Subject: Unmanned helicopter for crop spraying

Hello,

We spray rice and vegetables under contract, on small, wet fields that tractors cannot enter. We want an unmanned single-rotor helicopter with its spraying gear, flown by radio from the field's edge. Our group would take 250 a year. We run the machines ourselves and pay for every repair, so our own mechanics must be able to replace crash and wear parts with hand tools. Daily checks of the drive should need no tools at all.

Each machine carries 16 kg of liquid and sprays it out within 15 minutes. Ready to fly, it must stay under 100 kg, the limit of our operating licence. It should fly for 30 minutes between stops for energy. There is no mains power at the fields. Days reach 35 °C, with mud, dust and spray everywhere. Trainees land hard: a 2 g landing with a full load must not bend anything.

Two machines travel side by side in one van. Each gets a space 3.2 m long and 0.9 m wide. Parts may come off or fold for the trip if one person can do it. Refilling is also one person's job: no filled container may weigh over 12 kg, and changing it must need no tools.

Our service equipment is 12 V, and our licensed ground transmitters work at 72 MHz. If the radio signal or the onboard electronics fail, the machine must stop driving its rotor by itself.

We aim to pay no more than 40,000 euros for each complete machine. Please tell us openly where that price costs us service life.

Regards,
Head of flight operations

# The design

**What 16 kg of liquid asks for**

I size the lift for the licence limit, 100 kg or 981 N, in air at 35 °C (1.15 kg/m³). I take a rotor efficiency of 0.6. The van space limits the length, so rotor and boom are chosen together.

| Choice | Option | Result |
|---|---|---|
| Rotor | 2.4 m | 15.9 kW for the main rotor alone: too much |
| | **3.13 m** | 12.2 kW |
| | 4.0 m | 9.5 kW, but the tail moves 0.43 m aft and the body reaches 3.3 m: too long |
| Energy | Battery | 12 kW × 0.5 h / 0.2 kWh/kg = 30 kg, and no mains to recharge it |
| | **Petrol, 6 L** | 4.4 kg |
| Tail drive | Shaft in the boom | A 16 mm tube 1.5 m long whirls near 1,000 rpm; it needs mid-bearings and a gearbox at the tail |
| | **Toothed belt** | Needs mitre gears at the boom's root, but no gears or bearings along the boom |
| Liquid | One 16 L tank | Over 16 kg to lift |
| | **Two 8 L tanks** | About 9.5 kg each, one on each side |

**A flat twin and two gear stages**

The engine is a 246 cc two-stroke, bore 56 and stroke 50 mm. I count on 23 N m at 6,300 rpm, which is 15.2 kW. In a single cylinder, every 0.1 kg of piston would shake the frame with 0.1 × 0.025 × 660² = 1.1 kN. Two opposed pistons cancel that force and leave only a couple across their 26 mm offset. Hovering brings no forward airflow, so the cylinders are water-cooled. A scoop leads the rotor's downwash into the radiator.

The rotor turns at 850 rpm. A single bevel stage of 7.4:1 with a 15-tooth, module 3 pinion would need a crown wheel 333 mm across, twice the 160 mm across the frame's side walls. A spur stage of 17:42 followed by a bevel stage of 15:45 gives 7.41:1 with a 135 mm crown wheel. The bought centrifugal clutch carries 35 N m and the freewheel 50 N m, against an engine peak of 24.5 N m. The freewheel lets the rotor run on when the engine stops.

**Holding the blades**

Two blades on one teeter bolt need no separate flapping hinges, which keeps the head cheap to repair. A stabiliser bar damps the rotor mechanically. Without it, the controller would have to do that through faster servos.

- **Pull:** a blade of an estimated 2.0 kg, with its centre at 0.87 m, pulls with 2.0 × 0.87 × 89² = 13.8 kN. I use 14 kN.
- **Blade bolt:** 12 mm in double shear, 14,000 / (2 × 113) = 62 MPa. Bending across the fork governs: 7,000 N × 11 mm / 170 mm³ = 453 MPa. The class 12.9 screw yields near 1,080 MPa.
- **Spindle:** its 9.5 mm neck sees 14,000 / 71 = 197 MPa. At the 20 mm fillet, an estimated 145 N m of bending adds to the pull: 185 + 45 = 230 MPa. Quenched and tempered 42CrMo4 yields at 750 MPa or more at this size. Notch effect and fatigue at both places must be worked out before release.
- **Hub:** if the 10 mm teeter bolt took all of the 175 N m peak, each shear face would carry 175 / 0.025 = 7 kN, or 89 MPa. Outside the hub, the yoke bends it with 175 / 0.048 × 0.006 = 22 N m, or 223 MPa.

A brass weight of 0.64 kg in each blade's nose brings its balance onto the pitch axis, so the pull does not twist the blade through an offset.

**Control forces**

With a 32 mm radius of gyration across the chord, each blade resists 13.5° of pitch with 2.0 × 0.032² × 89² × 0.227 = 3.7 N m. At a lever of about 67 mm that is 55 N, and the mixer lever passes 36 N to the pitch rod. Both blades together load the swashplate with 72 N. Each of the three slide servos gives 250 N and covers its 28 mm stroke in 0.47 s.

The tail servo is rated at 2.5 N m with a 5 N m peak. The tail blades ask an estimated 1.3 N m in the hover and 2.9 N m at full pitch, so full pitch is for short use only.

**Legs that spring**

With the centre of mass right under the mast, the front leg takes 63% of a landing. Further aft, it takes less. At 100 kg and 2 g each front foot carries 618 N, 277 mm outboard of the leg's bolt. The leg is 14 mm thick. Its section at the bolt hole is (35 − 9) × 14² / 6 = 849 mm³, so the stress is 202 MPa, or 403 MPa if one runner takes the whole landing. 7075-T6 yields near 500 MPa. A 12 mm leg would see 553 MPa on one runner and bend. The legs and runners bolt on, so a bent one can be replaced alone.

**Hot exhaust beside plastic covers**

The side covers swing down on rails after four rubber hooks are pulled off. They are ABS, which softens near 95 °C, and they close over an exhaust at about 500 °C. Aluminium shields therefore stand 8 mm off the pipes and the muffler's ends, bright inside, with air on both faces. The pipe grows 141 × 17.8e-6 × 460 = 1.2 mm between the shield's fixed stud and its farthest one. The slots give 1.5 mm.

**Spraying and folding**

At 3 bar, less 0.5 bar for the check valve, a 110-02 nozzle passes 0.72 L/min. The two side nozzles empty the tanks in 16 / 1.44 = 11 minutes. The next smaller size would take 14.8, with almost no margin. The booms spread to about 1.46 m, so each has a friction hinge and folds forward. A tank pushes down into a valved socket while the feet of its stay snap into clips.

**Materials at 250 a year**

The price rules out die-casting dies and press tools for the large pieces, and hand-laid composite for boom, blades and covers.

| Pieces | Material | Process and what it asks |
|---|---|---|
| Frame, deck, brackets | 5052-H32 | Laser cut, folded, riveted; even thickness |
| Leaf legs | 7075-T6 | Bent soft at 175 mm radius, then hardened to T6 |
| Crankcase, cylinders, pistons, gear case, tower | A356 | Investment cast; at least 1 mm of stock on machined faces |
| Mast, layshaft, spindles | 42CrMo4 | Turned and ground |
| Spur gears | 16MnCr5 | Hobbed, case hardened, ground |
| Hub, yoke, holders, levers | 7075-T6 | Milled or turned; rounded inside corners |
| Main blades | Phenolic laminate, cedar, brass | Routed and bonded |
| Tail boom; tanks | PA6; HDPE | Rotationally moulded, 3 mm wall |
| Side and tail covers | ABS | Vacuum formed, trimmed |
| Exhaust | Stainless 304 | Bent, spun, welded |

Bevel gears, bearings, servos, clutch, carburettor, radiator and pumps are bought, which also keeps spares easy to get.

**Wires and hoses**

The steady load is 10.2 A, or 143 W at 14 V, and the generator gives 180 W. A 12 V, 6 Ah battery starts the engine and covers a generator failure for 6 / 10.2 h = 35 minutes on paper, about half of that at so high a current: time enough to land. Each harness from the sealed controller case leaves through its own grommet. The tail harness runs through the boom beside the belt and is held at both ends of the boom. Its long free middle must be shaken to show that it stays clear of the belt. Two 500 mm whip aerials stand at the tail, away from the ignition. A relay earths the ignition unless the processor holds it open, so lost signal or a dead controller stops the engine.

**Building and servicing**

1. Bolt the legs to the tub, then rivet on the brackets and the deck.
2. Build the gear case on the bench. Warm it to 80 °C so that the mast's foot bearing drops into its seat.
3. Fit the boom and belt. Slide the boom in its slots until the sprung idler stands at mid-travel. Then add the tail rotor and the rotor head.
4. Join the engine to the clutch housing on dowels, then fit the exhaust and its shields.
5. Add intake, radiator, battery, fuel tank, covers, sprayer and, last, the main blades.

For service, the chemical tanks come off before the covers open, and the heat shields before the exhaust. Each main blade hangs on one bolt.

**Check against the brief**

- **16 kg of liquid:** tank volume met, 2 × 8 L. Lift to be tested; at 90 kg the main rotor takes 12.2 × 0.9^1.5 = 10.4 kW of the engine's 15.2 kW, before the tail rotor and losses.
- **Under 100 kg:** not shown yet. I estimate 69.4 + 16 + 4.4 = 90 kg, without the extra weight of glass-epoxy spars; the machine must be weighed with them.
- **30 minutes:** to be tested. At full power and 0.5 kg/kWh, the fuel lasts 35.
- **Sprayed within 15 minutes:** met by calculation, 11.
- **Van space:** met, 2.89 × 0.77 m with main blades and tanks off, booms folded and the stabiliser bar turned fore and aft. One person can do this: with the tanks empty, the heaviest piece taken off is a blade of about 2 kg.
- **Containers under 12 kg, no tools:** met, about 9.5 kg.
- **2 g landing:** the legs hold by calculation, with 202 MPa in a level landing and 403 MPa on one runner alone. Landings on one runner, and the runners, bolts and frame, are to be tested.
- **35 °C, mud, dust and spray:** cooling, sealing and air filters to be tested.
- **12 V, 72 MHz:** met for the 12 V battery and generator, and for the band of receiver and aerials. The receiver must also match your transmitters' channels and coding, which I still need from you.
- **Automatic stop:** partly missed, and to be tested, also with a hung processor. A broken stop wire to the ignition would defeat it. The ignition's 12 V supply must therefore pass a relay that closes only while the processor sends pulses, which must end when the radio signal is lost; a loose contact there would stop the engine in flight. The pulse output and the relay's driver on the controller board have to be worked out.
- **Daily checks without tools:** partly missed. Engine and rotor head can be seen with the side covers open. So can the gear oil, in a sight glass on the left, level with the lowest rollers of the layshaft's bearing; without it a plug would have to come out. The boom hides most of the belt, and the tail pulley lies under a screwed cover. That cover needs fasteners that open by hand yet cannot shake loose beside the tail rotor; turning the tail rotor then draws the whole belt past the open pulley. Their seats in the tail plates and the boom have to be worked out, and their hold tried on a shaking tail.
- **Repairs with hand tools:** met for blades, legs and runners, which unbolt; missed for pressed parts such as the crankshaft and the mast's foot bearing, which need a press and heat. I therefore supply the engine, the gear case with its mast, and smaller assemblies such as the tail shaft in its plate as exchange units, which ties up money in spares; whether you agree to that is still open. The engine does not yet come off whole, as the four screws that join it to the clutch housing also close its crankcase. The crankcase needs screws of its own, and room for them among its ports, dowels and cylinder threads has to be worked out.
- **40,000 euros:** not costed; a priced parts list has to show it. Investment castings, folded sheet, moulded boom, routed blades and stock gears serve it.

**Where the price costs life**

- **Blades:** beside its slot the spar has about 333 mm² and sees up to 14,000 / 333 = 42 MPa from the pull alone, roughly half the laminate's static strength. Tests must set a replacement life. A thrown blade can kill, so the spar must be routed from glass-epoxy sheet, about three times as strong. It is heavier: pull, balance and price must be worked out again.
- **Boom:** moist nylon is soft. Its bending frequency must be measured against the rotor's 14 Hz and the 28 Hz at which two blades shake it. If it lies near either, the boom needs a thicker wall or a stiffer material.
- **Pistons:** A356 weakens when hot, so their life is to be tested.
- **Covers:** with clean shields I estimate up to 83 °C at the hottest spot. Fully sooted shields could bring 100 °C after landing, so their inner faces must be wiped at service; measured cover temperatures must set how often.

The glass-epoxy spars, the ignition relay, the tail cover's hand fasteners and the crankcase's own screws are not in the model that follows yet. The spars and the relay hold up its release: nobody should fly it before they are in and tested, the spindles' notch effect and fatigue worked out, and the legs tested too. The other two must be ready by your first delivery.

design.py (build123d, millimetres) builds the pieces and their assembly, and ends with product, the parts list, where each made piece names the folder of its shop programs. Its other words: bodies: what moves as one, the first standing still; joins: how the copies of a body hold; joints: a tree, each at 0 in the pose drawn; stops: copies that meet at the end of a range; loops: pins that close a linkage; couples: gears, screws, belts and cables; cables: drawn only; order: each copy with the way it comes from, and how far; show: about six seconds of the product at work; beside: lies by the product; bends: pressed aside as the other moves; yearly: how many are made in a year; spec: the ratings, loads, sizes and flows of such a product; drives: what moves each axis; tools: tool points with their payload; balances: it walks, flies, swims or balances; harnesses: wires and cables with their ends, holds and runs, cut to length. Part 1 of 6:

FILE: design.py
"""Unmanned single-rotor crop-spraying helicopter. Sizes are in the aircraft's axes: from the ground under the mast, x aft, y to starboard."""

import functools
import math
from bisect import bisect
from collections import defaultdict
from contextlib import contextmanager
from itertools import accumulate, pairwise

from build123d import *
from build123d.topology import SkipClean


# ---------------------------------------------------------------- main sizes

ROTOR_D, TAIL_ROTOR_D, LENGTH_OVER_ROTORS, HEIGHT, WIDTH = 3130, 535, 3630, 1080, 720
HUB_Z, SEESAW_Z, WASHOUT_Z, SWASH_Z = 1000, 1060, 920, 858
TAIL_X, TAIL_Z, TAIL_HUB_Y = LENGTH_OVER_ROTORS - (ROTOR_D + TAIL_ROTOR_D) / 2, 560, 118
AZIMUTH, COVER_OPEN = 36, 108
FLOOR_Z, DECK_Z, DECK_T, SHEET_T, TUB_HALF = 285, 420, 4, 2, 80
RAIL_Y, RAIL_Z, RAIL_D = 150, 385, 16
ENGINE_X, CRANK_Z = -290, 545
PITCH = {3: 0.5, 4: 0.7, 5: 0.8, 6: 1, 8: 1.25, 10: 1.5, 12: 1.75, 14: 2, 24: 1.5}
KEYS = {  # shaft, width, height, length and seat depth, DIN 6885
    "crank": (20, 6, 6, 14, 3.5), "wheel": (25, 8, 7, 18, 4), "pinion": (20, 6, 6, 20, 3.5), "freewheel": (20, 6, 4, 12, 2.5), "drum": (47, 3, 3, 14, 1.5),
}
SNAP_RINGS = {  # shaft or bore: groove diameter, thickness and radial width of a flat snap ring SW or SB
    15: (14.4, 1.2, 1.75), 20: (19.2, 1.2, 1.75), 50: (48.8, 1.5, 2.3), 24: (24.8, 1.2, 1.75), 28: (28.8, 1.2, 1.75), 30: (30.8, 1.2, 1.75),
    47: (48.2, 1.5, 2.3), 65: (66.2, 1.5, 2.3),
}
PRESS, SHRINK_FIT, CRANK_FIT, RUN = 0.03, 0.05, 0.06, 0.05  # interference with a key or shoulder, without one, and of crank pins; running clearance
BEARING_FIT, DRIVE_FIT, NEEDLE_PLAY = 0.01, 0.02, 0.03  # interference at M7 or k5, and at N6 or n6; play of needles on an h5 pin
SLIDING_FIT = 0.02  # play of a ring that is pushed home by hand
LEAD_IN, GROOVE_PLAY, END_PLAY = 0.5, 0.1, 0.1
GLUE_LINE, TAIL_SEAM = 0.1, 0.15
SPONGE_T, SPONGE_GAP = 6, 4  # sponge rubber, free and squeezed
CLEAR = {3: 3.4, 4: 4.5, 5: 5.5, 6: 6.6, 8: 9}

# Skins: station, half width, bottom, top, fullness above, fullness below, height of the widest line
COVER_WALL, COVER_GAP, SKIRT_LEAN, SKIRT_OFF, TRIM = 1.5, 1, 30, 4, 6
COVER_ROWS = (
    (-815, 45, 500, 535, 2.2, 2.6, 518),
    (-800, 92, 476, 553, 2.2, 2.8, 518),
    (-770, 130, 456, 571, 2.2, 3.0, 519),
    (-715, 162, 430, 600, 2.2, 3.2, 521),
    (-600, 190, 392, 668, 2.2, 3.5, 528),
    (-400, 208, 350, 770, 2.2, 3.5, 540),
    (-250, 212, 340, 803, 2.2, 3.5, 545),
    (0, 212, 340, 832, 2.2, 3.5, 548),
    (230, 200, 340, 818, 2.2, 3.5, 548),
    (400, 172, 345, 770, 2.3, 3.5, 540),
    (520, 138, 358, 706, 2.6, 3.5, 525),
    (620, 116, 375, 645, 3.0, 3.5, 512),
)
NECK_ROWS = ((740, 124, -190, 210, 2, 2, 0), (810, 102, -140, 165, 2, 2, 0), (850, 92, -104, 118, 2, 2, 0), (880, 84, -86, 90, 2, 2, 0))
BLISTER_ROWS = (
    (160, -590, -130, 455, 645, 2.6, 2.6, 545),
    (205, -520, -150, 475, 620, 2.6, 2.6, 545),
    (232, -440, -180, 497, 595, 2.6, 2.6, 545),
    (246, -370, -225, 522, 570, 2.6, 2.6, 545),
)
COVER_TRIM = (
    (-830, 481), (-640, 452, 200), (-420, 404, 200), (455, 404, 30), (565, 455, 60), (600, 560, 80), (585, 632, 15),
    (500, 655, 60), (350, 742, 40), (232, 796, 12), (205, 868), (-340, 868), (-372, 748, 25), (-724, 558, 20), (-790, 516, 12), (-778, 600), (-830, 600),
)
BOOM_WALL, BOOM_START, BOOM_END = 3, 430, 1700
BOOM_ROWS = (
    (512, 71, 430, 582, 3.6, 3.6, 507),
    (544, 93, 407, 608, 3.3, 3.4, 507),
    (566, 99, 401, 615, 3.1, 3.3, 507),
    (600, 100, 400, 616, 3.0, 3.2, 507),
    (1615, 38, 483, 592, 3.2, 3.2, 538),
    (1652, 17, 500, 582, 3.2, 3.2, 540),
)
ROOT_HALF, ROOT_Z, TIP_HALF, TIP_Z = 75, (424, 588), 20, (496, 586)  # flat-sided spigots at both ends of the boom
SLEEVE_ROWS = (
    (1490, 55, 455, 600, 3.1, 3.2, 533),
    (1625, 47, 455, 598, 3.4, 3.2, 538),
    (1720, 46, 440, 608, 3.2, 3.2, 538),
    (1800, 44, 435, 640, 2.4, 3.2, 535),
    (1830, 36, 440, 632, 2.2, 3.0, 535),
    (1848, 18, 446, 622, 2.2, 2.9, 535),
)
FIN_ROWS = (
    (460, 24, 1720, 1850, 3, 2, 1810),
    (560, 28, 1660, 1879, 3, 2, 1810),
    (612, 26, 1706, 1894, 3, 2, 1825),
    (690, 21, 1790, 1917, 3, 2, 1865),
    (750, 17, 1850, 1935, 3, 2, 1898),
    (764, 12, 1874, 1928, 3, 2, 1902),
)
BULGE_ROWS = ((17, 1750, 1840, 518, 598, 2, 2, 558), (42, 1764, 1831, 531, 587, 2, 2, 559), (50, 1779, 1817, 544, 575, 2, 2, 560))
TAIL_TRIM = ((1525, 496, 4), (1640, 497, 20), (1670, 484, 10), (1950, 484), (1950, 790), (1610, 790), (1610, 600, 20), (1592, 558, 40))
TANK_WALL = 3
FUEL_HALF, FUEL_Z = 92, (560, 754)  # 6 litres
FUEL_SIDE = ((158, FUEL_Z[0], 24), (368, FUEL_Z[0], 24), (368, 640, 40), (332, 682, 40), (330, FUEL_Z[1], 20), (150, FUEL_Z[1], 24))
CHEMICAL_ROWS = (  # 8 litres and an air space
    (35, 74, -64, 92, 3.8, 2, 12),
    (58, 94, -90, 103, 4.1, 2, 8),
    (110, 114, -122, 108, 5, 2.2, 0),
    (190, 118, -126, 108, 5, 2.2, 0),
    (236, 109, -121, 103, 4.2, 2.1, -6),
    (265, 96, -110, 90, 3.4, 2, -12),
)

# ---------------------------------------------------------------- features

X, Y, Z = Vector(1, 0, 0), Vector(0, 1, 0), Vector(0, 0, 1)
BOTH, ROUND = (-1, 1), "round"
ADD, CUT, KEEP = Mode.ADD, Mode.SUBTRACT, Mode.INTERSECT
PIECES, MAKERS, FEATURES, _building = {}, {}, {}, []


def sin(degrees):
    return math.sin(math.radians(degrees))


def cos(degrees):
    return math.cos(math.radians(degrees))


def polar(radius, degrees):
    return radius * cos(degrees), radius * sin(degrees)


def listed(name, entry):
    """Enters a piece in the parts list. Its function runs once, and its features are kept for the process plan."""

    def enter(function):
        @functools.cache
        @functools.wraps(function)
        def make():
            FEATURES[name] = defaultdict(list)
            _building.append(FEATURES[name])
            part = function()
            _building.pop()
            return part

        make.piece, PIECES[name], MAKERS[name] = name, entry, make
        return make

    return enter


def made(name, material, finish, **more):
    return listed(name, {"folder": name.lower().replace(" ", "_"), "material": material, "finish": finish, **more})


def bought(name, what, finish=None, grams=None, **more):
    return listed(name, {"bought": what, **({"finish": finish} if finish else {}), **({"grams": grams} if grams else {}), **more})


def thread(d, start, way, length, male=False, pitch=None):
    return {"male": male, "d": d, "pitch": pitch or PITCH[d], "from": list(Vector(start)), "to": list(Vector(start) + way * length)}


def note(feature, **sizes):
    if _building:
        _building[-1][feature].append(sizes)


def outline(*corners):
    """A closed sketch through (u, v) or (u, v, corner radius)."""
    with BuildSketch() as sketch:
        turn = sum(a[0] * b[1] - a[1] * b[0] for a, b in pairwise(corners + corners[:1]))
        Polygon(*[c[:2] for c in corners[:: 1 if turn > 0 else -1]], align=None)
        for u, v, radius in (c for c in corners if len(c) == 3 and c[2]):
            fillet(sketch.vertices().sort_by_distance((u, v, 0))[0], radius)
    return sketch.sketch


def rect(u0, u1, v0, v1, radius=0):
    return outline((u0, v0, radius), (u1, v0, radius), (u1, v1, radius), (u0, v1, radius))


def disc(d, *centres):
    with BuildSketch() as sketch:
        with Locations(*(centres or [(0, 0)])):
            Circle(d / 2)
    return sketch.sketch


def hexagon(flats):
    with BuildSketch() as sketch:
        RegularPolygon(flats / 2, 6, major_radius=False)
    return sketch.sketch


def hull(*circles):
    """The band round circles (u, v, radius), listed anticlockwise."""
    normals = [
        math.degrees(math.atan2(b[1] - a[1], b[0] - a[0]) - math.acos((a[2] - b[2]) / math.dist(a[:2], b[:2])))
        for a, b in pairwise(circles + circles[:1])
    ]

    def on(circle, angle):
        return circle[0] + circle[2] * cos(angle), circle[1] + circle[2] * sin(angle)

    with BuildSketch() as sketch:
        with BuildLine():
            for k, (a, b) in enumerate(pairwise(circles + circles[:1])):
                wrap = (normals[k] - normals[k - 1]) % 360
                ThreePointArc(on(a, normals[k - 1]), on(a, normals[k - 1] + wrap / 2), on(a, normals[k]))
                Line(on(a, normals[k]), on(b, normals[k]))
        make_face()
    return sketch.sketch


def pad(sketch, axis, start, end, mode=ADD, at=Location()):
    """Extrudes a sketch along an axis. Its coordinates are (y, z) along X, (x, z) along Y and (x, y) along Z."""
    plane = Plane.YZ if axis is X else Plane.XZ if axis is Y else Plane.XY
    way = (Location((0, 0, 0), at.orientation) * Pos(axis)).position
    extrude(at * Pos(axis * min(start, end)) * plane.location * sketch, abs(end - start), dir=way, mode=mode)


def drafted(sketch, start, end, draft, mode=ADD):
    """Extrudes a sketch along z from start, narrowing by the draft angle."""
    extrude(Pos(0, 0, start) * sketch, abs(end - start), dir=Z * math.copysign(1, end - start), taper=draft, mode=mode)


def stand(origin, way=Z, x=None):
    """The place at origin whose z runs along way."""
    way = Vector(way).normalized()
    x = x if x is not None else X if abs(way.X) < 0.9 else Y
    return Plane(origin, x_dir=x - way * x.dot(way), z_dir=way).location


def turned(*corners, at=None, mode=ADD):
    """Revolves a closed profile of (diameter, z), (diameter, z, chamfer) or (diameter, z, radius, ROUND) about z."""
    spots, points = [Vector(c[0] / 2, c[1]) for c in corners], []
    fillets = {(c[0] / 2, c[1]): c[2] for c in corners if c[-1] == ROUND}
    for k, corner in enumerate(corners):
        here = spots[k]
        beside = (spots[k - 1], spots[(k + 1) % len(spots)])
        points += [here + (other - here).normalized() * corner[2] for other in beside] if len(corner) == 3 else [here]
    with BuildSketch(Plane.XZ) as profile:
        Polygon(*points, align=None)
        for corner, radius in fillets.items():
            fillet(profile.vertices().sort_by_distance((*corner, 0))[0], radius)
    place = at or Location()
    revolve(place * profile.sketch, Axis.Z.located(place), mode=mode)
    if at is None and mode == ADD:
        note("turned", profile=[(p.X, p.Y) for p in points], fillets=fillets)


def ring(outer, inner, start, end, edge=0.3, **more):
    """A turned ring or rod with broken edges."""
    broken = (edge,) if edge else ()
    inside = broken if inner else ()
    turned((inner, start, *inside), (outer, start, *broken), (outer, end, *broken), (inner, end, *inside), **more)


def hole(kind, d, way, depth, spots, blind=False, pitch=None):
    """Holes that start at the spots. Under a blind thread the drill goes 2.5 pitches further."""
    pitch = pitch or PITCH[d] if kind == "tap" else 0
    core = round(d - pitch + 0.001, 1) if pitch else round(d - (0.2 if d <= 13 else 0.5), 1) if kind == "ream" else d
    floor = depth + 2.5 * pitch + (kind == "ream")
    end = [*([(core, depth), (core, floor)] if core < d else []), (0, floor)] if blind else [(0, depth)]
    cutter = Solid.revolve(Face(Wire.make_polygon([(across / 2, 0, z) for across, z in [(0, 0), (d, 0), (d, depth), *end]])), 360, Axis.Z)
    add([stand(spot, way) * cutter for spot in spots], mode=CUT)
    for spot in spots:
        note("holes", kind=kind, d=d, at=tuple(Vector(spot)), way=tuple(Vector(way).normalized()), depth=depth, blind=blind, pitch=pitch, core=core, floor=floor)


def drill(d, way, depth, *spots, blind=False):
    hole("drill", d, way, depth, spots, blind)


def ream(d, way, depth, *spots):
    hole("ream", d, way, depth, spots)


def seat(d, way, depth, *spots):
    hole("seat", d, way, depth, spots)


def lead_in(d, way, *spots, size=LEAD_IN, angle=90):
    """The chamfer at the mouth of a bore."""
    for spot in spots:
        turned((0, 0), (d + 2 * size, 0), (d, size * cos(angle / 2) / sin(angle / 2)), (0, size), at=stand(spot, way), mode=CUT)
        note("leads", d=d, at=tuple(Vector(spot)), way=tuple(Vector(way)), size=size, angle=angle)


def tight(d, way, depth, *spots, by=BEARING_FIT):
    """The seat of a ring that is pressed in."""
    seat(round(d - by, 2), way, depth, *spots)
    lead_in(round(d - by, 2), way, *spots)


def pin_seat(d, way, depth, *spots, blind=False):
    """The reamed seat of a dowel or a bush."""
    hole("ream", d, way, depth, spots, blind)
    lead_in(d, way, *spots, size=0.3)


def bore_groove(d, way, spot):
    """The groove of a snap ring in a bore that runs along way; the ring bears at spot."""
    floor, thickness, _ = SNAP_RINGS[d]
    ring(floor, 0, -thickness - GROOVE_PLAY, 0, 0, at=stand(spot, way), mode=CUT)
    note("grooves", bore=d, d=floor, at=tuple(Vector(spot)), way=tuple(Vector(way)), width=round(thickness + GROOVE_PLAY, 1))


def shaft_groove(d, z, way):
    """The corners of a snap ring's groove in a turned profile; it runs from z along or against the axis."""
    floor, thickness, _ = SNAP_RINGS[round(d)]
    start, end = sorted((z, z + way * (thickness + GROOVE_PLAY)))
    return (d, start), (floor, start), (floor, end), (d, end)


def tap(d, way, depth, *spots, blind=True, pitch=None):
    hole("tap", d, way, depth, spots, blind, pitch)


def screwed(d, start, end):
    """An outside thread along z, from its tip at start."""
    note("threads", d=d, pitch=PITCH[d], start=start, end=end)


def keyseat(kind, z):
    """The seat of a DIN 6885 A key on the +x side of a shaft."""
    d, width, _, length, depth = KEYS[kind]
    pad(hull((0, z - (length - width) / 2, width / 2), (0, z + (length - width) / 2, width / 2)), X, d / 2 - depth, d / 2 + 1, CUT)
    note("keyseats", d=d, z=z, width=width, length=length, depth=depth)


def keyway(kind, start, end):
    d, width, height, _, depth = KEYS[kind]
    reach = d / 2 + height - depth + height / 20
    pad(rect(0, reach, -width / 2, width / 2), Z, start, end, CUT)
    note("keyway", width=width, reach=reach, start=start, end=end)


def centre_line(points, radius):
    """Straights and tangent arcs through corner points; one radius, or one for each corner."""
    points = [Vector(p) for p in points]
    radii = radius if isinstance(radius, tuple) else (radius,) * (len(points) - 2)
    edges, here = [], points[0]
    for before, corner, after, r in zip(points, points[1:], points[2:], radii):
        a, b = (corner - before).normalized(), (after - corner).normalized()
        half = a.get_angle(b) / 2
        start, end = (corner + way * (r * sin(half) / cos(half)) for way in (-a, b))
        edges += [Edge.make_line(here, start), Edge.make_tangent_arc(start, a, end)]
        here = end
    return Wire([*edges, Edge.make_line(here, points[-1])])


def bent(points, radius, d=0, wall=0, bar=None, mode=ADD):
    """Tube, rod or flat bar (thickness, width), bent through corner points."""
    a, b, c = (Vector(p) for p in points[:3])
    with BuildSketch(Plane(stand(a, b - a, c - b))) as section:
        Rectangle(*bar) if bar else Circle(d / 2)
        if wall:
            Circle(d / 2 - wall, mode=CUT)
    sweep(section.sketch, centre_line(points, radius), mode=mode)
    note("bent", points=[tuple(Vector(p)) for p in points], radius=radius, d=d, wall=wall, bar=bar)


def folded(points, thickness, axis, start, end):
    """Sheet folded along an axis. The points are the corners of its middle plane; the inside radius is 1.5 thicknesses."""
    spots, inside, sides = [Vector(p) for p in points], 1.5 * thickness, {-1: [], 1: []}
    ways = [(b - a).normalized() for a, b in pairwise(spots)]
    for spot, a, b in zip(spots, ways[:1] + ways, ways + ways[-1:]):
        across, turn = Z.cross(a + b) * (thickness / 2 / (1 + a.dot(b))), a.cross(b).Z
        for side in BOTH:
            corner = spot + across * side
            sides[side].append((corner.X, corner.Y, 0 if abs(turn) < 1e-9 else inside if turn * side > 0 else inside + thickness))
    pad(outline(*sides[-1], *sides[1][::-1]), axis, start, end)
    note("folded", points=points, thickness=thickness, radius=inside, axis=tuple(axis))


def teeth(module, count, backlash=0.2):
    """The sketch of an involute spur gear of 20 degrees, with a tooth on +x."""
    pitch_r = module * count / 2
    base, root, tip = pitch_r * cos(20), pitch_r - 1.25 * module, pitch_r + module

    def half(r):
        roll, at_pitch = math.acos(base / max(r, base)), math.radians(20)
        return math.degrees((math.pi * module / 2 - backlash) / 2 / pitch_r + math.tan(at_pitch) - at_pitch - math.tan(roll) + roll)

    foot = max(root, base)
    flank = [foot + (tip - foot) * f for f in (0, 0.1, 0.3, 0.6, 1)]
    tooth = [Edge.make_spline([Vector(polar(r, side * half(r))) for r in flank]) for side in BOTH]
    tooth += [Edge.make_line(polar(root, side * half(root)), polar(foot, side * half(root))) for side in BOTH if root < foot]
    tooth.append(Edge.make_three_point_arc(*[polar(tip, side * half(tip)) for side in (-1, 0, 1)]))
    tooth.append(Edge.make_three_point_arc(*[polar(root, a) for a in (half(root), 180 / count, 360 / count - half(root))]))
    with BuildSketch() as sketch:
        add(Face(Wire([edge.rotate(Axis.Z, 360 / count * k) for k in range(count) for edge in tooth])))
    note("teeth", module=module, teeth=count, backlash=backlash)
    return sketch.sketch


# ---------------------------------------------------------------- lofted skins


def section(x, y0, y1, z0, z1, above, below, mid):
    """The outline across X at x: y0 to y1 wide at height mid, z0 to z1 high. Fullness: 2 an ellipse, 6 nearly square."""
    y, half, edges = (y0 + y1) / 2, (y1 - y0) / 2, []
    for high, power in ((z1 - mid, above), (z0 - mid, below)):
        fine = [
            Vector(x, y + half * math.copysign(abs(cos(t)) ** (2 / power), cos(t)), mid + high * round(sin(t), 12) ** (2 / power))
            for t in (k / 2 for k in range(361))
        ]
        run = [0, *accumulate((b - a).length for a, b in pairwise(fine))]
        spots = [(bisect(run, s) - 1, s) for s in (run[-1] * k / 12 for k in range(1, 12))]
        points = [fine[0], *(fine[i] + (fine[i + 1] - fine[i]) * ((s - run[i]) / (run[i + 1] - run[i])) for i, s in spots), fine[-1]]
        ways = [Z * math.copysign(run[-1] / 12, way * high) for way in (1, -1)]
        edges.append(Edge.make_spline(points, ways, parameters=list(range(13)), scale=False))
    return Wire(edges)


def even(rows, count):
    """Rows at even steps, on curves that pass through the given ones and never overshoot them."""
    steps = [math.hypot(b[0] - a[0], max(abs(v - u) for u, v in zip(a[1:5], b[1:5]))) for a, b in pairwise(rows)]
    rates = [[(v - u) / h for u, v in zip(a, b)] for (a, b), h in zip(pairwise(rows), steps)]
    slopes = [rates[0], *([2 * p * q / (p + q) if p * q > 0 else 0 for p, q in zip(a, b)] for a, b in pairwise(rates)), rates[-1]]
    out = []
    for i in range(count):
        s, k = i * sum(steps) / (count - 1), 0
        while k < len(steps) - 1 and s > steps[k]:
            s, k = s - steps[k], k + 1
        t, h = s / steps[k], steps[k]
        weights = ((1 + 2 * t) * (1 - t) ** 2, t * t * (3 - 2 * t), t * (1 - t) ** 2 * h, t * t * (t - 1) * h)
        out.append([sum(w * v for w, v in zip(weights, column)) for column in zip(rows[k], rows[k + 1], slopes[k], slopes[k + 1])])
    return out


def shoulder(row, k, share=None):
    """The point of a section on the diagonal of its upper (k = 0) or lower half."""
    _, y0, y1, z0, z1, *powers, mid = row
    return Vector((y0 + y1) / 2, mid) + Vector((y1 - y0) / 2, (z1, z0)[k] - mid) * (2 ** (-1 / powers[k]) if share is None else share)


def inset(rows, wall):
    """The rows of the room inside a wall."""
    out = []
    for row, a, b in zip(rows, [rows[0], *rows], [*rows[1:], rows[-1]]):
        shift = wall * ((a is row) - (b is row))

        def inward(growth):
            slope = growth / (b[0] - a[0])
            return wall * math.hypot(1, slope) - shift * slope

        inner = [row[0] + shift, *(row[i] - way * inward(way * (b[i] - a[i])) for i, way in enumerate(2 * BOTH, 1)), *row[5:]]
        for k in (0, 1):
            middle, corner = shoulder(inner, k, 0), shoulder(inner, k, 1) - shoulder(inner, k, 0)
            normal = Vector(1 / corner.X, 1 / corner.Y).normalized()
            reach = (shoulder(row, k) - middle).dot(normal) - inward((shoulder(b, k) - shoulder(a, k)).dot(normal))
            inner[5 + k] = -1 / math.log2(reach / corner.dot(normal))
        out.append(inner)
    return out


@functools.cache
def skin(rows, wall=0, count=12):
    """A smooth solid along X through rows (x, y0, y1, z0, z1, fullness above, fullness below, mid); with a wall, the room inside it."""
    return Solid.make_loft([section(*row) for row in inset(even(rows, count), wall)])


def centred(rows, y=0):
    """Rows given by their half width, about the plane at y."""
    return tuple((x, y - half, y + half, *rest) for x, half, *rest in rows)


UPRIGHT = Plane((0, 0, 0), x_dir=Z, z_dir=X).location  # rows run up z and give a width and a stretch of x
OUTBOARD = Plane((0, 0, 0), x_dir=-Y, z_dir=Z).location  # rows run to port and give a stretch of x and of z


# ---------------------------------------------------------------- standard parts

CAP_HEADS = {3: (5.5, 2.5), 4: (7, 3), 5: (8.5, 4), 6: (10, 5), 8: (13, 6)}  # head, key
BUTTON_HEADS = {4: (7.6, 2.2, 2.5), 5: (9.5, 2.75, 3), 6: (10.5, 3.3, 4), 8: (14, 4.4, 5)}  # head, height, key
NUTS = {3: (5.5, 2.4, 4), 4: (7, 3.2, 5), 5: (8, 4.7, 6.2), 6: (10, 5.2, 7), 8: (13, 6.8, 9.2), 10: (16, 8.4, 11.4)}  # flats, hexagon, height
BEARINGS = {  # bore, outside, width, inner ring
    686: (6, 13, 5, 8.2), 688: (8, 16, 5, 10.6), 6001: (12, 28, 8, 17.1), 6002: (15, 32, 9, 20.4), 6004: (20, 42, 12, 27), 6204: (20, 47, 14, 28.6),
    6205: (25, 52, 15, 33.6), 6802: (15, 24, 5, 17.9), 3810: (50, 65, 12, 56),
    "6205 C3": (25, 52, 15, 33.6), "NJ205": (25, 52, 15, 34.7), "NA4903": (17, 30, 13, 22),
}
BEARING_NAMES = {
    3810: "double-row angular contact bearing 3810-2RS", "6205 C3": "open ball bearing 6205 C3",
    "NJ205": "cylindrical roller bearing NJ205", "NA4903": "needle roller bearing NA4903",
}
THRUST_BEARINGS = {8: (16, 5.5, "needle thrust bearing AX with CP race"), 17: (30, 9, "cylindrical roller thrust bearing 81103")}  # bore: outside, width, kind
RIVET_HOLE, SHIM = 4.1, 0.5
BALL_HALF, ROD_END_REACH, ROD_END_FLOOR = 6, 20, 9
ROD_END_THREAD = [thread(4, X * ROD_END_REACH, -X, ROD_END_REACH - ROD_END_FLOOR)]
BLACK, STEEL, SILVER, CAST, NYLON = "#1d1e21 anodised aluminium", "steel", "aluminium", "aluminium", "#17181a plastic"
FRAME_PAINT = "#2c2e32 paint"


@functools.cache
def cap_screw(d, length):
    @bought(f"Cap screw M{d}x{length}", f"ISO4762 M{d}x{length}")
    def make():
        head, key = CAP_HEADS[d]
        with BuildPart() as screw:
            turned((0, -length), (d, -length, 0.4), (d, 0), (head, 0), (head, d, d / 10), (0, d))
            pad(hexagon(key), Z, 0.45 * d, d, CUT)
        return screw.part

    return make


@functools.cache
def button_screw(d, length):
    @bought(f"Button screw M{d}x{length}", f"ISO7380 M{d}x{length}")
    def make():
        head, high, key = BUTTON_HEADS[d]
        with BuildPart() as screw:
            turned((0, -length), (d, -length, 0.4), (d, 0), (head, 0), (head, 0.15 * high), (0.85 * head, 0.55 * high), (d, high), (0, high))
            pad(hexagon(key), Z, 0.3 * high, high, CUT)
        return screw.part

    return make


@bought("Set screw M4x5", "ISO4026 M4x5")
def make_set_screw():
    with BuildPart() as screw:
        turned((0, -5), (4, -5, 0.5), (4, 0), (0, 0))
        pad(hexagon(2), Z, -2, 0, CUT)
    return screw.part


@functools.cache
def tapping_screw(d, length):
    @bought(f"Tapping screw {d}x{length}", f"TAPPING {d}x{length}")
    def make():
        with BuildPart() as screw:
            turned((0, -length), (0.6, -length), (d, 0.8 * d - length), (d, 0), (1.9 * d, 0), (1.9 * d, 0.8 * d, 0.8), (0, 0.8 * d))
            for turn in (0, 90):
                pad(rect(-d / 2, d / 2, -0.35, 0.35), Z, 0.3 * d, d, CUT, Rot(0, 0, turn))
        return screw.part

    return make


@functools.cache
def lock_nut(d):
    @bought(f"Lock nut M{d}", f"ISO10511 M{d}")
    def make():
        flats, body, high = NUTS[d]
        with BuildPart() as nut:
            turned((d, 0), (0.98 * flats, 0), (1.2 * flats, 0.14 * d), (1.2 * flats, body), (0.93 * flats, body), (0.8 * flats, high), (d, high))
            pad(hexagon(flats), Z, 0, high, KEEP)
        return nut.part

    return make


@bought("Jam nut M4", "ISO4035 M4")
def make_jam_nut():
    with BuildPart() as nut:
        turned((4, 0), (6.9, 0), (8.4, 0.55), (8.4, 1.45), (6.9, 2), (4, 2))
        pad(hexagon(7), Z, 0, 2, KEEP)
    return nut.part


@bought("Clinch nut M5", "CLINCH M5")
def make_clinch_nut():
    with BuildPart() as nut:
        turned((5, -0.9), (6.4, -0.9), (6.4, 0), (8.7, 0), (8.7, 2), (5, 2))
    return nut.part


@functools.cache
def rivet(grip):
    @bought(f"Rivet 4x{grip}", f"RIVET 4x{grip}")
    def make():
        with BuildPart() as pin:
            turned((0, -grip - 2.4), (4.5, -grip - 1.7), (7, -grip), (4, -grip), (4, 0), (7, 0), (4.5, 1.7), (0, 2.4))
        return pin.part

    return make


def plain_ring(name, what, outer, inner, width, **more):
    @bought(name, what, **more)
    def make():
        with BuildPart() as part:
            ring(outer, inner, 0, width, 0 if inner else 0.4)
        return part.part

    return make


@functools.cache
def dowel(d, length):
    return plain_ring(f"Dowel {d}x{length}", f"ISO2338 {d}x{length}", d, 0, length)


LOCATING_PIN, DIAMOND_HEAD = (4, 16), (3.97, 3, 1)  # diameter and length; the head over its lands, its width and one land


@bought("Diamond pin 4x16", "hardened and ground diamond dowel pin 4x16, shank 4 p6 x 8, head 3.97 with 1 mm lands", STEEL, material="steel")
def make_diamond_pin():
    """Its head is relieved along x, so that it locates along y alone."""
    (d, length), (head, width, land) = LOCATING_PIN, DIAMOND_HEAD
    shank, tip = d + DRIVE_FIT, math.sqrt(head**2 - land**2) / 2 * width / (width - land)
    with BuildPart() as pin:
        turned((0, 0), (shank, 0, 0.4), (shank, length / 2), (head, length / 2), (head, length, 0.6), (0, length))
        pad(disc(2 * d) - outline((-width / 2, 0), (0, -tip), (width / 2, 0), (0, tip)), Z, length / 2, length, CUT)
    return pin.part


@functools.cache
def spring_pin(d, length):
    """Drawn as fitted: it is 0.2 to 0.5 larger when free, and holds by its own spring."""
    return plain_ring(f"Spring pin {d}x{length}", f"coiled spring pin ISO 8748 {d}x{length}", d, 0, length, finish="blackened steel", material="spring steel")


@functools.cache
def knurled_pin(d, length):
    return plain_ring(f"Knurled pin {d}x{length}", f"stainless pin {d}x{length}, one end knurled", d, 0, length, finish="stainless steel", material="stainless steel")


@functools.cache
def shaft_seal(bore, outside, width):
    return plain_ring(f"Shaft seal {bore}", f"radial shaft seal DIN 3760 {bore}x{outside}x{width}", outside, bore, width, finish="black rubber", material="rubber FKM")


@functools.cache
def inner_ring(number):
    bore, _, width, split = BEARINGS[number]
    return plain_ring(f"Bearing {number} inner", bearing_name(number), split, bore, width, finish=STEEL)


@functools.cache
def outer_ring(number):
    _, outside, width, split = BEARINGS[number]
    return plain_ring(f"Bearing {number} outer", bearing_name(number), outside, split + 0.1, width, finish=STEEL)


def bearing_name(number):
    bore, outside, width, _ = BEARINGS[number]
    return f"{BEARING_NAMES[number]} {bore}x{outside}x{width}" if number in BEARING_NAMES else f"BEARING {number}"


@functools.cache
def thrust_race(bore, on_shaft):
    """One of the two races of a thrust bearing; the needles or rollers are drawn with the housing race."""
    outside, width, kind = THRUST_BEARINGS[bore]
    name, what = f"Thrust bearing {bore} {'shaft' if on_shaft else 'housing'} race", f"{kind} {bore}x{outside}x{width}"
    return plain_ring(name, what, outside - 0.4 * on_shaft, bore + 0.4 * (not on_shaft), width / 2, finish=STEEL, material="steel")


@functools.cache
def shim(number, thickness=SHIM):
    """Bears on a bearing's inner ring alone; its thickness is chosen to set end float or backlash."""
    bore, _, _, split = BEARINGS[number]
    name = f"Shim {bore}" if thickness == SHIM else f"Shim {bore}x{thickness}"
    return plain_ring(name, f"shim ring {bore}x{int(split)}x{thickness}", int(split), bore, thickness, finish=STEEL, material="steel")


@functools.cache
def hard_washer(bore, outside, thickness):
    return plain_ring(f"Hardened washer {bore}", f"hardened and ground washer {bore}x{outside}x{thickness}", outside, bore + 0.1, thickness, finish=STEEL, material="steel")


@functools.cache
def thrust_washer(bore, outside, thickness):
    return plain_ring(f"Thrust washer {bore}", f"thrust washer {bore}x{outside}x{thickness}, PTFE lined", outside, bore + 0.2, thickness, finish="bronze", material="steel")


@functools.cache
def pivot_bush(length):
    return plain_ring(f"Pivot bush {length}", f"plain bush 5x7x{length}, PTFE lined", 7, 5, length, finish="bronze", material="steel")


@functools.cache
def snap_ring(d):
    floor, thickness, width = SNAP_RINGS[d]
    kind, outer = ("SB", floor) if floor > d else ("SW", floor + 2 * width)

    @bought(f"Snap ring {d}", f"circlip, flat snap ring {kind} {d}", "blackened steel", material="spring steel", flexible=True)
    def make():
        with BuildPart() as clip:
            ring(outer, outer - 2 * width, 0, thickness, 0)
            pad(rect(-d / 12, d / 12, 0, d), Z, 0, thickness, CUT)
        return clip.part

    return make


@functools.cache
def parallel_key(kind):
    _, width, height, length, _ = KEYS[kind]

    @bought(f"Key {width}x{length}", f"parallel key DIN 6885 A {width}x{height}x{length}", STEEL, material="steel")
    def make():
        with BuildPart() as key:
            with BuildSketch(Plane.YZ):
                SlotOverall(length, width, rotation=90)
            extrude(amount=height)
        return key.part

    return make


@functools.cache
def pivot_screw(grip):
    """Its shoulder is toleranced long, which leaves the lever its end play."""

    @bought(f"Pivot screw {grip}", f"shoulder screw 5 x {grip} M4, hexagon socket", STEEL, 4, threads=[thread(4, -Z * grip, -Z, 6, True)])
    def make():
        with BuildPart() as screw:
            turned((0, -grip - 6), (4, -grip - 6, 0.4), (4, -grip), (5 - RUN, -grip), (5 - RUN, END_PLAY), (9, END_PLAY), (9, 4, 0.4), (0, 4))
            pad(hexagon(3), Z, 1.5, 4, CUT)
        return screw.part

    return make


make_end_washer = plain_ring("End washer", "washer ISO 7094 9x28x3", 28, 9, 3, finish=STEEL, material="steel")
make_horn_washer = plain_ring("Horn washer", "washer DIN 9021 3.2x9x0.8", 9, 3.2, 0.8, finish=STEEL, material="steel")
make_cover_washer = plain_ring("Cover washer", "rubber washer 4x9x1", 9, 4, 1, finish="black rubber", material="rubber EPDM")
make_washer = plain_ring("Washer M6", "ISO7089 M6", 12, 6.4, 1.6)
make_pinion_washer = plain_ring("Pinion washer", "washer DIN 9021 8.4x24x2", 24, 8.4, 2, finish=STEEL, material="steel")


@bought("Sponge pad", "self-adhesive EPDM foam pad 100x20x6", "black rubber", 2, material="EPDM foam")
def make_sponge_pad():
    with BuildPart() as sponge:
        pad(rect(-50, 50, -10, 10), Z, 0, SPONGE_T)
    return sponge.part


@bought("Rod end", "rod end M4 with spacer ball", "blackened steel", 7, threads=ROD_END_THREAD)
def make_rod_end():
    with BuildPart() as eye:
        pad(disc(15), Z, -2, 2)
        turned((0, 6), (3.5, 6), (7, ROD_END_FLOOR), (7, ROD_END_REACH), (0, ROD_END_REACH), at=stand((0, 0, 0), X))
        Sphere(5.04, mode=CUT)
        pad(disc(4), X, ROD_END_FLOOR, ROD_END_REACH, CUT)
    return eye.part


@bought("Rod end ball", "rod end M4 with spacer ball", STEEL, 3)
def make_rod_end_ball():
    with BuildPart() as ball:
        Sphere(5)
        Cylinder(3, 2 * BALL_HALF)
        Cylinder(2.05, 2 * BALL_HALF, mode=CUT)
    return ball.part


@bought("Clevis", "clevis M4, 6 mm jaw", "blackened steel", 9, threads=ROD_END_THREAD)
def make_clevis():
    with BuildPart() as fork:
        pad(outline((-5, -5, 4), (14, -5), (14, 5), (-5, 5, 4)), Z, -6, 6)
        pad(disc(8), X, 14, ROD_END_REACH)
        pad(rect(-6, 8.5, -6, 6), Z, -3.05, 3.05, CUT)
        pad(disc(4), Z, -6, 6, CUT)
        pad(disc(4), X, ROD_END_FLOOR, ROD_END_REACH, CUT)
    return fork.part


SERVO, SERVO_EARS, SERVO_EAR_Z = "brushless servo 40x20x38, 12 V, 5 N m, 0.2 s/60 deg", (-14, 34), (-10, -7.5)
SPLINE_TEETH, SPLINE_Z = 25, (1.5, 5.5)
# The 25T servo spline in a hub, and on the shaft, which is a light press fit
SPLINE, SHAFT_SPLINE = ([polar(d / 2 - 0.4 * (k % 2), 180 / SPLINE_TEETH * k) for k in range(2 * SPLINE_TEETH)] for d in (6, 6 + PRESS))


@bought("Servo case", SERVO, "black plastic", 72)
def make_servo_case():
    with BuildPart() as case:
        pad(rect(-10, 30, -10, 10, 3), Z, -38, 0)
        pad(rect(-17.5, 37.5, -9, 9, 2), Z, *SERVO_EAR_Z)
        pad(disc(CLEAR[3], *[(x, 0) for x in SERVO_EARS]), Z, *SERVO_EAR_Z, CUT)
        pad(disc(6.1), Z, -8, 0, CUT)
    return case.part


@bought("Servo spline", SERVO, STEEL, 3, threads=[thread(3, Z * SPLINE_Z[1], -Z, 7)])
def make_servo_spline():
    shoulder, top = SPLINE_Z
    with BuildPart() as spline:
        turned((0, -8), (6, -8), (6, 0.2), (9, 0.2), (9, shoulder), (0, shoulder))
        pad(outline(*SHAFT_SPLINE), Z, *SPLINE_Z)
        pad(disc(3), Z, top - 7, top, CUT)
    return spline.part


def bevel_gear(module, count, mate, face, hub):
    """A straight bevel gear with its apex at the origin, its back toward +z and a tooth on +x. hub: the corners of its back, from the rim to the bore."""
    cone = math.degrees(math.atan2(count, mate))
    reach, pitch_r = module * math.hypot(count, mate) / 2, module * count / 2
    small, back = 1 - face / reach, pitch_r / cos(cone)

    def spot(height, side=0):
        roll, at_pitch = math.acos(min(1, back * cos(20) / (back + height))), math.radians(20)
        half = ((math.pi / 4 - 0.05) * module / back + math.tan(at_pitch) - at_pitch - math.tan(roll) + roll) / cos(cone)
        return Vector(*polar(pitch_r + height * cos(cone), side * math.degrees(half)), reach * cos(cone) - height * sin(cone))

    heights = [module * f for f in (-1.5, -0.35, 0.3, 0.95)]
    outward = spot(0).normalized()
    flanks = [spot(h, -1) for h in heights] + [spot(h, 1) for h in heights[::-1]]
    heel, toe = ([p * (k * reach / p.dot(outward)) for p in flanks] for k in (0.995, small + 0.005))
    sides = [[a, b, d, c] for (a, c), (b, d) in pairwise([*zip(heel, toe), (heel[0], toe[0])])]
    tooth = Solid(Shell([Face(Wire.make_polygon(corners)) for corners in (heel, toe, *sides)]))
    root = spot(-1.25 * module)
    with BuildPart() as gear:
        turned((hub[-1][0], root.Z * small), (2 * root.X * small, root.Z * small), (2 * root.X, root.Z), *hub)
    with SkipClean():
        return gear.part.solid().fuse(*[tooth.rotate(Axis.Z, 360 / count * k) for k in range(count)])


# ---------------------------------------------------------------- covers, boom and tanks

SKIRT = Pos(0, -RAIL_Y, RAIL_Z) * Rot(SKIRT_LEAN, 0, 0)  # the flat of the left cover that carries its hinges
OVAL_VENT, SLOT_VENT = ((228, 562, 36), (268, 568, 36)), ((-440, 538, 9), (-335, 545, 9))
OVAL_DISH = stand((248, -182, 565), (0.1, -1, 0.04), Vector(40, 0, 6))  # the floor of the hollow round the oval vent
HINGE_X, HINGE_HALF, HINGE_SCREWS = (-130, 170), 22, ((-12, 42), (12, 42))
HOOK_Y, HOOK_HOLE = 24, 8
HOOKS = [Pos(x, 0, z) * Rot(0, -slope, 0) for x, z, slope in ((-815, 518, 90), (-330, 786.8, 12), (-180, 812.4, 9), (190, 820.2, -5.5))]  # on the seam
STOP_X = (HINGE_X[0] - HINGE_HALF + 2, HINGE_X[1] + HINGE_HALF - 2)


@functools.cache
def cover_body(wall=0):
    """The left cover as a solid; with a wall, the room inside it. Its middle plane lies in the trim beyond the seam."""
    with BuildPart() as blister:
        add(OUTBOARD * skin(BLISTER_ROWS, wall))
        fillet(blister.faces().sort_by(Axis.Y)[0].edges(), 30 - wall)
    with BuildPart() as body:
        add(skin(centred(COVER_ROWS, TRIM), wall, 22))
        pad(rect(-900, 700, -100, 250), Y, -200, wall - SKIRT_OFF, CUT, SKIRT)
        fillet(body.faces().filter_by(GeomType.PLANE).sort_by(SortBy.AREA)[-1].edges(), 40 - wall)
        for swelling, blend in ((UPRIGHT * skin(centred(NECK_ROWS, -TRIM), wall, 6), 25), (blister.part, 15)):
            add(swelling)
            fillet(body.edges(Select.NEW), blend + wall)
        loft([OVAL_DISH * Pos(0, 0, z - wall) * hull((-20, 0, r + wall / 3), (20, 0, r + wall / 3)) for z, r in ((0, 40), (20, 70))], ruled=True, mode=CUT)
        fillet(body.edges(Select.NEW), 8 - wall)
    return body.part


@functools.cache
def cover_trim():
    with BuildSketch() as trim:
        add(outline(*COVER_TRIM))
        add([hull(*OVAL_VENT), hull(*SLOT_VENT)], mode=CUT)
    return trim.sketch


@made("Left cover", "ABS", "white paint", inside="#55565a paint")
def make_left_cover():
    with BuildPart() as cover:
        add(cover_body())
        pad(cover_trim(), Y, -300, -COVER_GAP, KEEP)
        add(cover_body(COVER_WALL), mode=CUT)
        spots = [(SKIRT * Pos(x + u, -SKIRT_OFF, v)).position for x in HINGE_X for u, v in HINGE_SCREWS]
        drill(RIVET_HOLE, Vector(0, cos(SKIRT_LEAN), sin(SKIRT_LEAN)), COVER_WALL + 1, *spots)
        for place in HOOKS:
            drill(HOOK_HOLE, -Plane(place).z_dir, COVER_WALL + 2, (place * Pos(0, -HOOK_Y, 1)).position)
    return cover.part


def opposite(make):
    """The mirror image of a piece in the centre plane, with its holes."""
    with BuildPart() as other:
        add(make().solid().mirror(Plane.XZ))
    for h in FEATURES[make.piece]["holes"]:
        note("holes", **{**h, **{key: (h[key][0], -h[key][1], h[key][2]) for key in ("at", "way")}})
    return other.part


@made("Right cover", "ABS", "white paint", inside="#55565a paint")
def make_right_cover():
    return opposite(make_left_cover)


ROOT_BOLTS = [(x, z) for x in (450, 490) for z in (475, 535)]
TIP_BOLTS, BOOM_SLEEVE_D, BOOM_SLEEVE_FLANGE = [(1660, 549), (1688, 551)], 11, 2
WELL_NUTS = {side: stand((1556, side * 40.4, 509), (0.07, side, -0.1)) for side in BOTH}  # for the tail cover's front corners
WELL_NUT_D, WELL_NUT_FLANGE = 8, 2.1
CENTRE_NOZZLE, SENSOR_POD_X = Vector(936, 0, 345), 1141


def boom_belly(x):
    (x0, _, z0, *_), (x1, _, z1, *_) = BOOM_ROWS[-3:-1]
    return z0 + (z1 - z0) * (x - x0) / (x1 - x0)


@functools.cache
def boom_body(wall=0):
    """The boom as it leaves the mould, closed at both ends."""
    with BuildPart() as body:
        add(Solid.make_loft([section(*row) for row in inset(centred(BOOM_ROWS), wall)], ruled=True))
        for half, (low, high), radius, start, end in (
            (ROOT_HALF, ROOT_Z, 40, BOOM_START - 10 + wall, 580),
            (TIP_HALF, TIP_Z, 10, 1580, BOOM_END + 10 - wall),
        ):
            pad(rect(wall - half, half - wall, low + wall, high - wall, radius - wall), X, start, end)
    return body.part


@made("Tail boom", "PA6", "#f1eee4 paint")
def make_tail_boom():
    with BuildPart() as boom:
        add(boom_body())
        add(boom_body(BOOM_WALL), mode=CUT)
        pad(rect(-200, 200, 300, 700), X, BOOM_START, BOOM_END, KEEP)
        for side in BOTH:
            drill(BOOM_SLEEVE_D, -Y * side, BOOM_WALL + 1, *[(x, side * ROOT_HALF, z) for x, z in ROOT_BOLTS])
            drill(CLEAR[5], -Y * side, BOOM_WALL + 1, *[(x, side * TIP_HALF, z) for x, z in TIP_BOLTS])
            drill(WELL_NUT_D, -Plane(WELL_NUTS[side]).z_dir, BOOM_WALL + 2, (WELL_NUTS[side] * Pos(0, 0, 1)).position)
        drill(24, Z, BOOM_WALL + 3, (SENSOR_POD_X, 0, round(boom_belly(SENSOR_POD_X)) - 1))
    return boom.part


@made("Boom sleeve", "stainless steel 303", "stainless steel")
def make_boom_sleeve():
    """Takes a root bolt's clamping force past the boom's wall."""
    with BuildPart() as sleeve:
        shank = BOOM_SLEEVE_D - GLUE_LINE
        turned((6.2, -BOOM_WALL), (shank, -BOOM_WALL, 0.3), (shank, 0), (20, 0), (20, BOOM_SLEEVE_FLANGE, 0.3), (6.2, BOOM_SLEEVE_FLANGE))
    return sleeve.part


TAIL_PLATE_T, TAIL_COVER_SCREW = 10, (1672, 522)
TAIL_FACE = TIP_HALF + TAIL_PLATE_T


@functools.cache
def tail_cover_body(wall=0):
    """The left half of the tail cover with its fin as a solid; with a wall, the room inside it."""
    with BuildPart() as body:
        add(skin(centred(SLEEVE_ROWS, TRIM), wall, 24))
        add(UPRIGHT * skin(centred(FIN_ROWS, -TRIM), wall, 16))
        add(OUTBOARD * skin(BULGE_ROWS, wall))
        pad(rect(-40, 40, -wall, 30), X, 1800, 1960, CUT, Pos(0, 0, FIN_ROWS[-1][0] - 1) * Rot(35, 0, 0))  # the fin's ridge
        dimple = stand((TAIL_COVER_SCREW[0], min(wall - COVER_WALL, 0) - TAIL_FACE, TAIL_COVER_SCREW[1]), -Y)
        turned((0, 0), (12 + wall, 0), (52 + wall, 16), (0, 16), at=dimple, mode=CUT)
    return body.part


@functools.cache
def tail_trim(side):
    """On the left a notch clears the aerial block, on the right a window clears the pitch mechanism."""
    with BuildSketch() as trim:
        add(outline(*TAIL_TRIM))
        add(rect(1730, 1786, 450, 524, 10) if side < 0 else rect(1699, 1836, 450, 592, 30), mode=CUT)
    return trim.sketch


def tail_cover(side):
    with BuildPart() as half:
        add(tail_cover_body())
        pad(tail_trim(side), Y, -100, -TAIL_SEAM / 2, KEEP)
        add(tail_cover_body(COVER_WALL), mode=CUT)
        if side > 0:
            mirror(about=Plane.XZ, mode=Mode.REPLACE)
        drill(CLEAR[4], -Y * side, COVER_WALL + 1, (TAIL_COVER_SCREW[0], side * (TAIL_FACE + COVER_WALL), TAIL_COVER_SCREW[1]))
        drill(CLEAR[4], -Plane(WELL_NUTS[side]).z_dir, COVER_WALL + 2, (WELL_NUTS[side] * Pos(0, 0, WELL_NUT_FLANGE + COVER_WALL + 1)).position)
    return half.part


@made("Left tail cover", "ABS", "#e8142d paint")
def make_left_tail_cover():
    return tail_cover(-1)


@made("Right tail cover", "ABS", "#e8142d paint")
def make_right_tail_cover():
    return tail_cover(1)


@bought("Well nut", "rubber well nut with M4 brass insert, for an 8 mm hole", "black rubber", 2, material="rubber EPDM", threads=[thread(4, -Z * 5, -Z, 6)])
def make_well_nut():
    with BuildPart() as nut:  # drawn before it swells
        turned((4, -11), (WELL_NUT_D + 0.2, -11, 0.8), (WELL_NUT_D + 0.2, 0), (11, 0), (11, WELL_NUT_FLANGE), (4, WELL_NUT_FLANGE))
    return nut.part


FUEL_NECK = (268, 56, 815)  # x, diameter, top
CHEMICAL_NECK = (-14, 170, 295)
SUMP_D, SUMP_DEPTH = 100, 8  # sits in the tray
FUEL_OUTLET, CHEMICAL_OUTLET = (260, 0, FUEL_Z[0] - SUMP_DEPTH), (-32, 0, CHEMICAL_ROWS[0][0])
TANK_BACK, STAY_HALF = 96, 60  # the flat of a chemical tank, and its stay
RIVET_NUT_D, RIVET_NUT_FLANGE, OUTLET_D = 7, 1, 18
BEAD_DROP, BEAD = 7, 1  # the caps snap over a bead on the neck
STAY_BOLTS = [(side * STAY_HALF, z) for side in BOTH for z in (120, 210)]


def neck_on(neck, shoulder, wall):
    """The filler neck as it leaves the mould, closed."""
    x, d, top = neck
    cone = ((d + 26 - 2.8 * wall, shoulder - 8), (d - 2 * wall, shoulder + 5 - 0.4 * wall))
    bead = [(d + 2 * (out - wall), top - BEAD_DROP + up) for out, up in ((0, -3), (BEAD, 0), (0, 4))]
    turned((0, shoulder - 8), *cone, *bead, (d - 2 * wall, top + 5 - wall), (0, top + 5 - wall), at=Pos(x, 0, 0))


@functools.cache
def fuel_tank_body(wall=0):
    floor = SUMP_D - 2 * SUMP_DEPTH - 0.8 * wall
    with BuildSketch() as side:
        add(outline(*FUEL_SIDE))
        if wall:
            offset(amount=-wall)
    with BuildPart() as body:
        pad(side.sketch, Y, wall - FUEL_HALF, FUEL_HALF - wall)
        fillet(body.edges().filter_by(Axis.Y, reverse=True), 18 - wall)
        turned((0, wall), (floor, wall), (floor + 24, wall + 12), (0, wall + 12), at=Pos(FUEL_OUTLET))
        neck_on(FUEL_NECK, FUEL_Z[1], wall)
    return body.part

@functools.cache
def chemical_tank_body(wall=0):
    with BuildPart() as body:
        add(UPRIGHT * skin(centred(CHEMICAL_ROWS), wall, 16))
        pad(rect(-150, 150, 0, 300), X, TANK_BACK - wall, 150, CUT)
        neck_on(CHEMICAL_NECK, CHEMICAL_ROWS[-1][0], wall)
    return body.part


def tank(body, neck, outlet, bolts=()):
    with BuildPart() as shell:
        add(body())
        add(body(TANK_WALL), mode=CUT)
        pad(disc(2 * neck[1], (neck[0], 0)), Z, neck[2], neck[2] + 10, CUT)
        drill(OUTLET_D, Z, TANK_WALL + 1, outlet)
        for y, z in bolts:
            drill(RIVET_NUT_D, -X, TANK_WALL + 1, (TANK_BACK, y, z))
    return shell.part


@made("Fuel tank", "HDPE", "#e9dcb4 plastic")
def make_fuel_tank():
    return tank(fuel_tank_body, FUEL_NECK, FUEL_OUTLET)


@made("Chemical tank", "HDPE", "#e6e8e2 plastic")
def make_chemical_tank():
    return tank(chemical_tank_body, CHEMICAL_NECK, CHEMICAL_OUTLET, STAY_BOLTS)


# ---------------------------------------------------------------- frame and landing gear

LEG_X, LEG_T, LEG_W, LEG_LEAN, LEG_RADIUS, LEG_BOLT_Y = (-170, 290), 14, 35, 12, 175, 55
RUNNER_D, RUNNER_ENDS, RUNNER_RISE, RUNNER_BEND = 20, (-335, 415), 125, 47
RUNNER = Pos(0, WIDTH / 2 - LEG_T - RUNNER_D / 2 - 4, RUNNER_D / 2) * Rot(LEG_LEAN, 0, 0)  # the plane of the right runner
WHEEL, WHEEL_D, LUG_T, SHOE_T = (-392, 62), 70, 6, 1.5
TUB_X, TUB_TOP, FLANGE_Y = (-385, 420), DECK_Z - DECK_T, 100
TUB_WINDOWS = ((-95, 40), (175, 258), (318, 385))  # for tools and wires
DECK_RIVETS = [(x, side * 92) for x in (-330, -232, 0, 130, 395) for side in BOTH]
PLATE_X, PLATE_T = ENGINE_X - 58, 3  # the rear face of the engine plate
PLATE_SCREW_X, PLATE_SCREW_Z, STAY_SCREW_Z = PLATE_X - 24, (380, 400), (470, 585)
BRACKET_T, BRACKET_RIVETS, BULKHEAD_RIVETS = 3, [(374, 335), (374, 395)], [(403, 335), (403, 395)]
BELT_TAKE_UP, HANGER_EYE = 4, (-188, 318)
POST_X, POST_SCREW_Z, RAIL_X = (-185, 340), (-18, 18), (-200, 365)
POST_FOOT, CRADLE_T, KNUCKLE_D = 6, 4, 28
CASE_FEET = [(x, side * 54) for x in (-70, 18) for side in BOTH]
MITRE = Vector(300, 48, 450)  # where the axes of the intermediate transmission cross
MITRE_SCREWS = [(-42, -24), (-42, 22), (20, -29)]
BATTERY, BATTERY_SIZE = Vector(-100, -116, DECK_Z), (113, 70, 105)
STRAP_SCREWS = [(BATTERY.X + side * 73, BATTERY.Y) for side in BOTH]
TRAY_X, TRAY_HALF, TRAY_Z, TANK_STRAP_X = (165, 355), 96, FUEL_Z[0], 205
TRAY_SCREWS = [(x, side * 109) for x in (180, 340) for side in BOTH]
CONTROLLER, CONTROLLER_FEET = Vector(168, -28, DECK_Z + 10), [(x, y) for x in (-40, 40) for y in (-30, 30)]
DECK_UNITS = {"regulator": (-190, 72), "relay": (-205, -62), "receiver": (300, -58), "fuel": (82, 72)}
UNIT_SCREW_X, DECK_GROMMET = (-18, 18), (62, -20)
CARRIER_SCREWS = [(x, side * 62) for x in (-110, 150) for side in BOTH]
LAMP_Z, LAMP_SCREW_Y, PANEL_SCREWS = 325, (-45, 45), [(425, 622), (470, 612)]
RADIATOR, RADIATOR_SCREWS = Pos(-560, 0, 622) * Rot(0, -30, 0), [(-80, -18), (70, -18)]
CASE_BOLTS = [(y, z) for y in (-42, 42) for z in (-42, 42)]
STATOR_SCREWS, STARTER_SCREWS, STARTER_DROP = [(-31, 0), (31, 0)], [(-36, -66), (36, -66)], 60
PLATE_UNITS = {"ignition": (28, 716), "recovery": (-42, 700), "pump": (0, 632)}


def rivet_holes(way, depth, *spots):
    drill(RIVET_HOLE, way, depth, *spots)


@made("Frame tub", "aluminium 5052-H32", FRAME_PAINT)
def make_frame_tub():
    side_y, low, top = TUB_HALF - SHEET_T / 2, FLOOR_Z + SHEET_T / 2, TUB_TOP - SHEET_T / 2
    with BuildPart() as tub:
        folded([(-FLANGE_Y, top), (-side_y, top), (-side_y, low), (side_y, low), (side_y, top), (FLANGE_Y, top)], SHEET_T, X, *TUB_X)
        pad(outline((-400, 270), (-205, 270), (-205, 330, 10), (-245, 378, 10), (-345, 378, 10), (-360, 368), (-400, 368)), Y, -90, 90, CUT)
        for x0, x1 in TUB_WINDOWS:
            pad(rect(x0, x1, -63, 63, 15), Z, FLOOR_Z, FLOOR_Z + SHEET_T, CUT)
        drill(CLEAR[8], Z, SHEET_T, *[(x, side * LEG_BOLT_Y, FLOOR_Z) for x in LEG_X for side in BOTH])
        drill(6.4, Z, SHEET_T, *[(x, y, FLOOR_Z) for x, y in CARRIER_SCREWS])
        rivet_holes(-Z, SHEET_T, *[(x, y, TUB_TOP) for x, y in DECK_RIVETS])
        for side in BOTH:
            for d, spots in ((RIVET_HOLE, BRACKET_RIVETS + BULKHEAD_RIVETS), (5.2, [(PLATE_SCREW_X, z) for z in PLATE_SCREW_Z]), (CLEAR[6], [HANGER_EYE])):
                drill(d, -Y * side, SHEET_T, *[(x, side * TUB_HALF, z) for x, z in spots])
            drill(6.4, -Y * side, SHEET_T, *[(x, side * TUB_HALF, RAIL_Z + z) for x in POST_X for z in POST_SCREW_Z])
    return tub.part


@made("Deck", "aluminium 5052-H32", FRAME_PAINT)
def make_deck():
    front, rear = PLATE_X + 2, TUB_X[1]
    right = [(front, FLANGE_Y, 5), (145, FLANGE_Y), (160, 118, 5), (360, 118, 5), (375, FLANGE_Y), (rear, FLANGE_Y, 5)]
    shelf = [(0, -FLANGE_Y), (-25, -154, 10), (-175, -154, 10), (-200, -FLANGE_Y)]
    left = [(x, -y, *r) for x, y, *r in right[::-1]]
    with BuildPart() as deck:
        pad(outline(*right, *left[:-1], *shelf, left[-1]), Z, TUB_TOP, DECK_Z)
        pad(rect(-325, -245, -60, 60, 20), Z, TUB_TOP, DECK_Z, CUT)
        for side in BOTH:
            pad(rect(360, rear + 1, side * (ROOT_HALF - 1), side * (ROOT_HALF + BRACKET_T + 1)), Z, TUB_TOP, DECK_Z, CUT)
        for d, spots in (
            (RIVET_HOLE, DECK_RIVETS),
            (CLEAR[8], CASE_FEET),
            (CLEAR[5], [(MITRE.X + x, MITRE.Y + y) for x, y in MITRE_SCREWS]),
            (6.4, STRAP_SCREWS + TRAY_SCREWS),
            (CLEAR[4], [(CONTROLLER.X + x, CONTROLLER.Y + y) for x, y in CONTROLLER_FEET]),
            (CLEAR[4], [(x + u, y) for x, y in DECK_UNITS.values() for u in UNIT_SCREW_X]),
            (24, [DECK_GROMMET]),
        ):
            drill(d, -Z, DECK_T, *[(x, y, DECK_Z) for x, y in spots])
    return deck.part


@made("Engine plate", "aluminium 5052-H32", FRAME_PAINT)
def make_engine_plate():
    web, side_y, front = PLATE_X - PLATE_T / 2, TUB_HALF - SHEET_T - PLATE_T / 2, PLATE_X - 34
    with BuildPart() as plate:
        folded([(front, -side_y), (web, -side_y), (web, side_y), (front, side_y)], PLATE_T, Z, 370, 735)
        for side in BOTH:
            pad(rect(side * 67, side * 90, 600, 740), X, front - 1, PLATE_X + 1, CUT)
            drill(6.4, -Y * side, PLATE_T, *[(PLATE_SCREW_X, side * (TUB_HALF - SHEET_T), z) for z in PLATE_SCREW_Z + STAY_SCREW_Z])
        for d, spots in ((42, [(0, 0)]), (CLEAR[6], CASE_BOLTS + STARTER_SCREWS), (CLEAR[4], STATOR_SCREWS)):
            drill(d, -X, PLATE_T, *[(PLATE_X, y, CRANK_Z + z) for y, z in spots])
        drill(CLEAR[4], -X, PLATE_T, *[(PLATE_X, y + u, z) for y, z in PLATE_UNITS.values() for u in UNIT_SCREW_X])
        pad(rect(-50, 50, 390, 450, 15), X, PLATE_X - PLATE_T, PLATE_X, CUT)
    return plate.part


@made("Radiator stay", "aluminium 5052-H32", FRAME_PAINT)
def make_radiator_stay():
    low, high = ((p.X, p.Z) for p in ((RADIATOR * Pos(u, 0, w)).position for u, w in RADIATOR_SCREWS))
    foot, head = ((PLATE_SCREW_X, z) for z in STAY_SCREW_Z)
    with BuildPart() as stay:
        for a, b, half in ((foot, low, 11), (low, high, 10), (high, head, 11), (head, foot, 10)):
            pad(hull((*a, half), (*b, half)), Y, 0, SHEET_T)
        drill(CLEAR[5], Y, SHEET_T, *[(x, 0, z) for x, z in (low, high, foot, head)])
    return stay.part
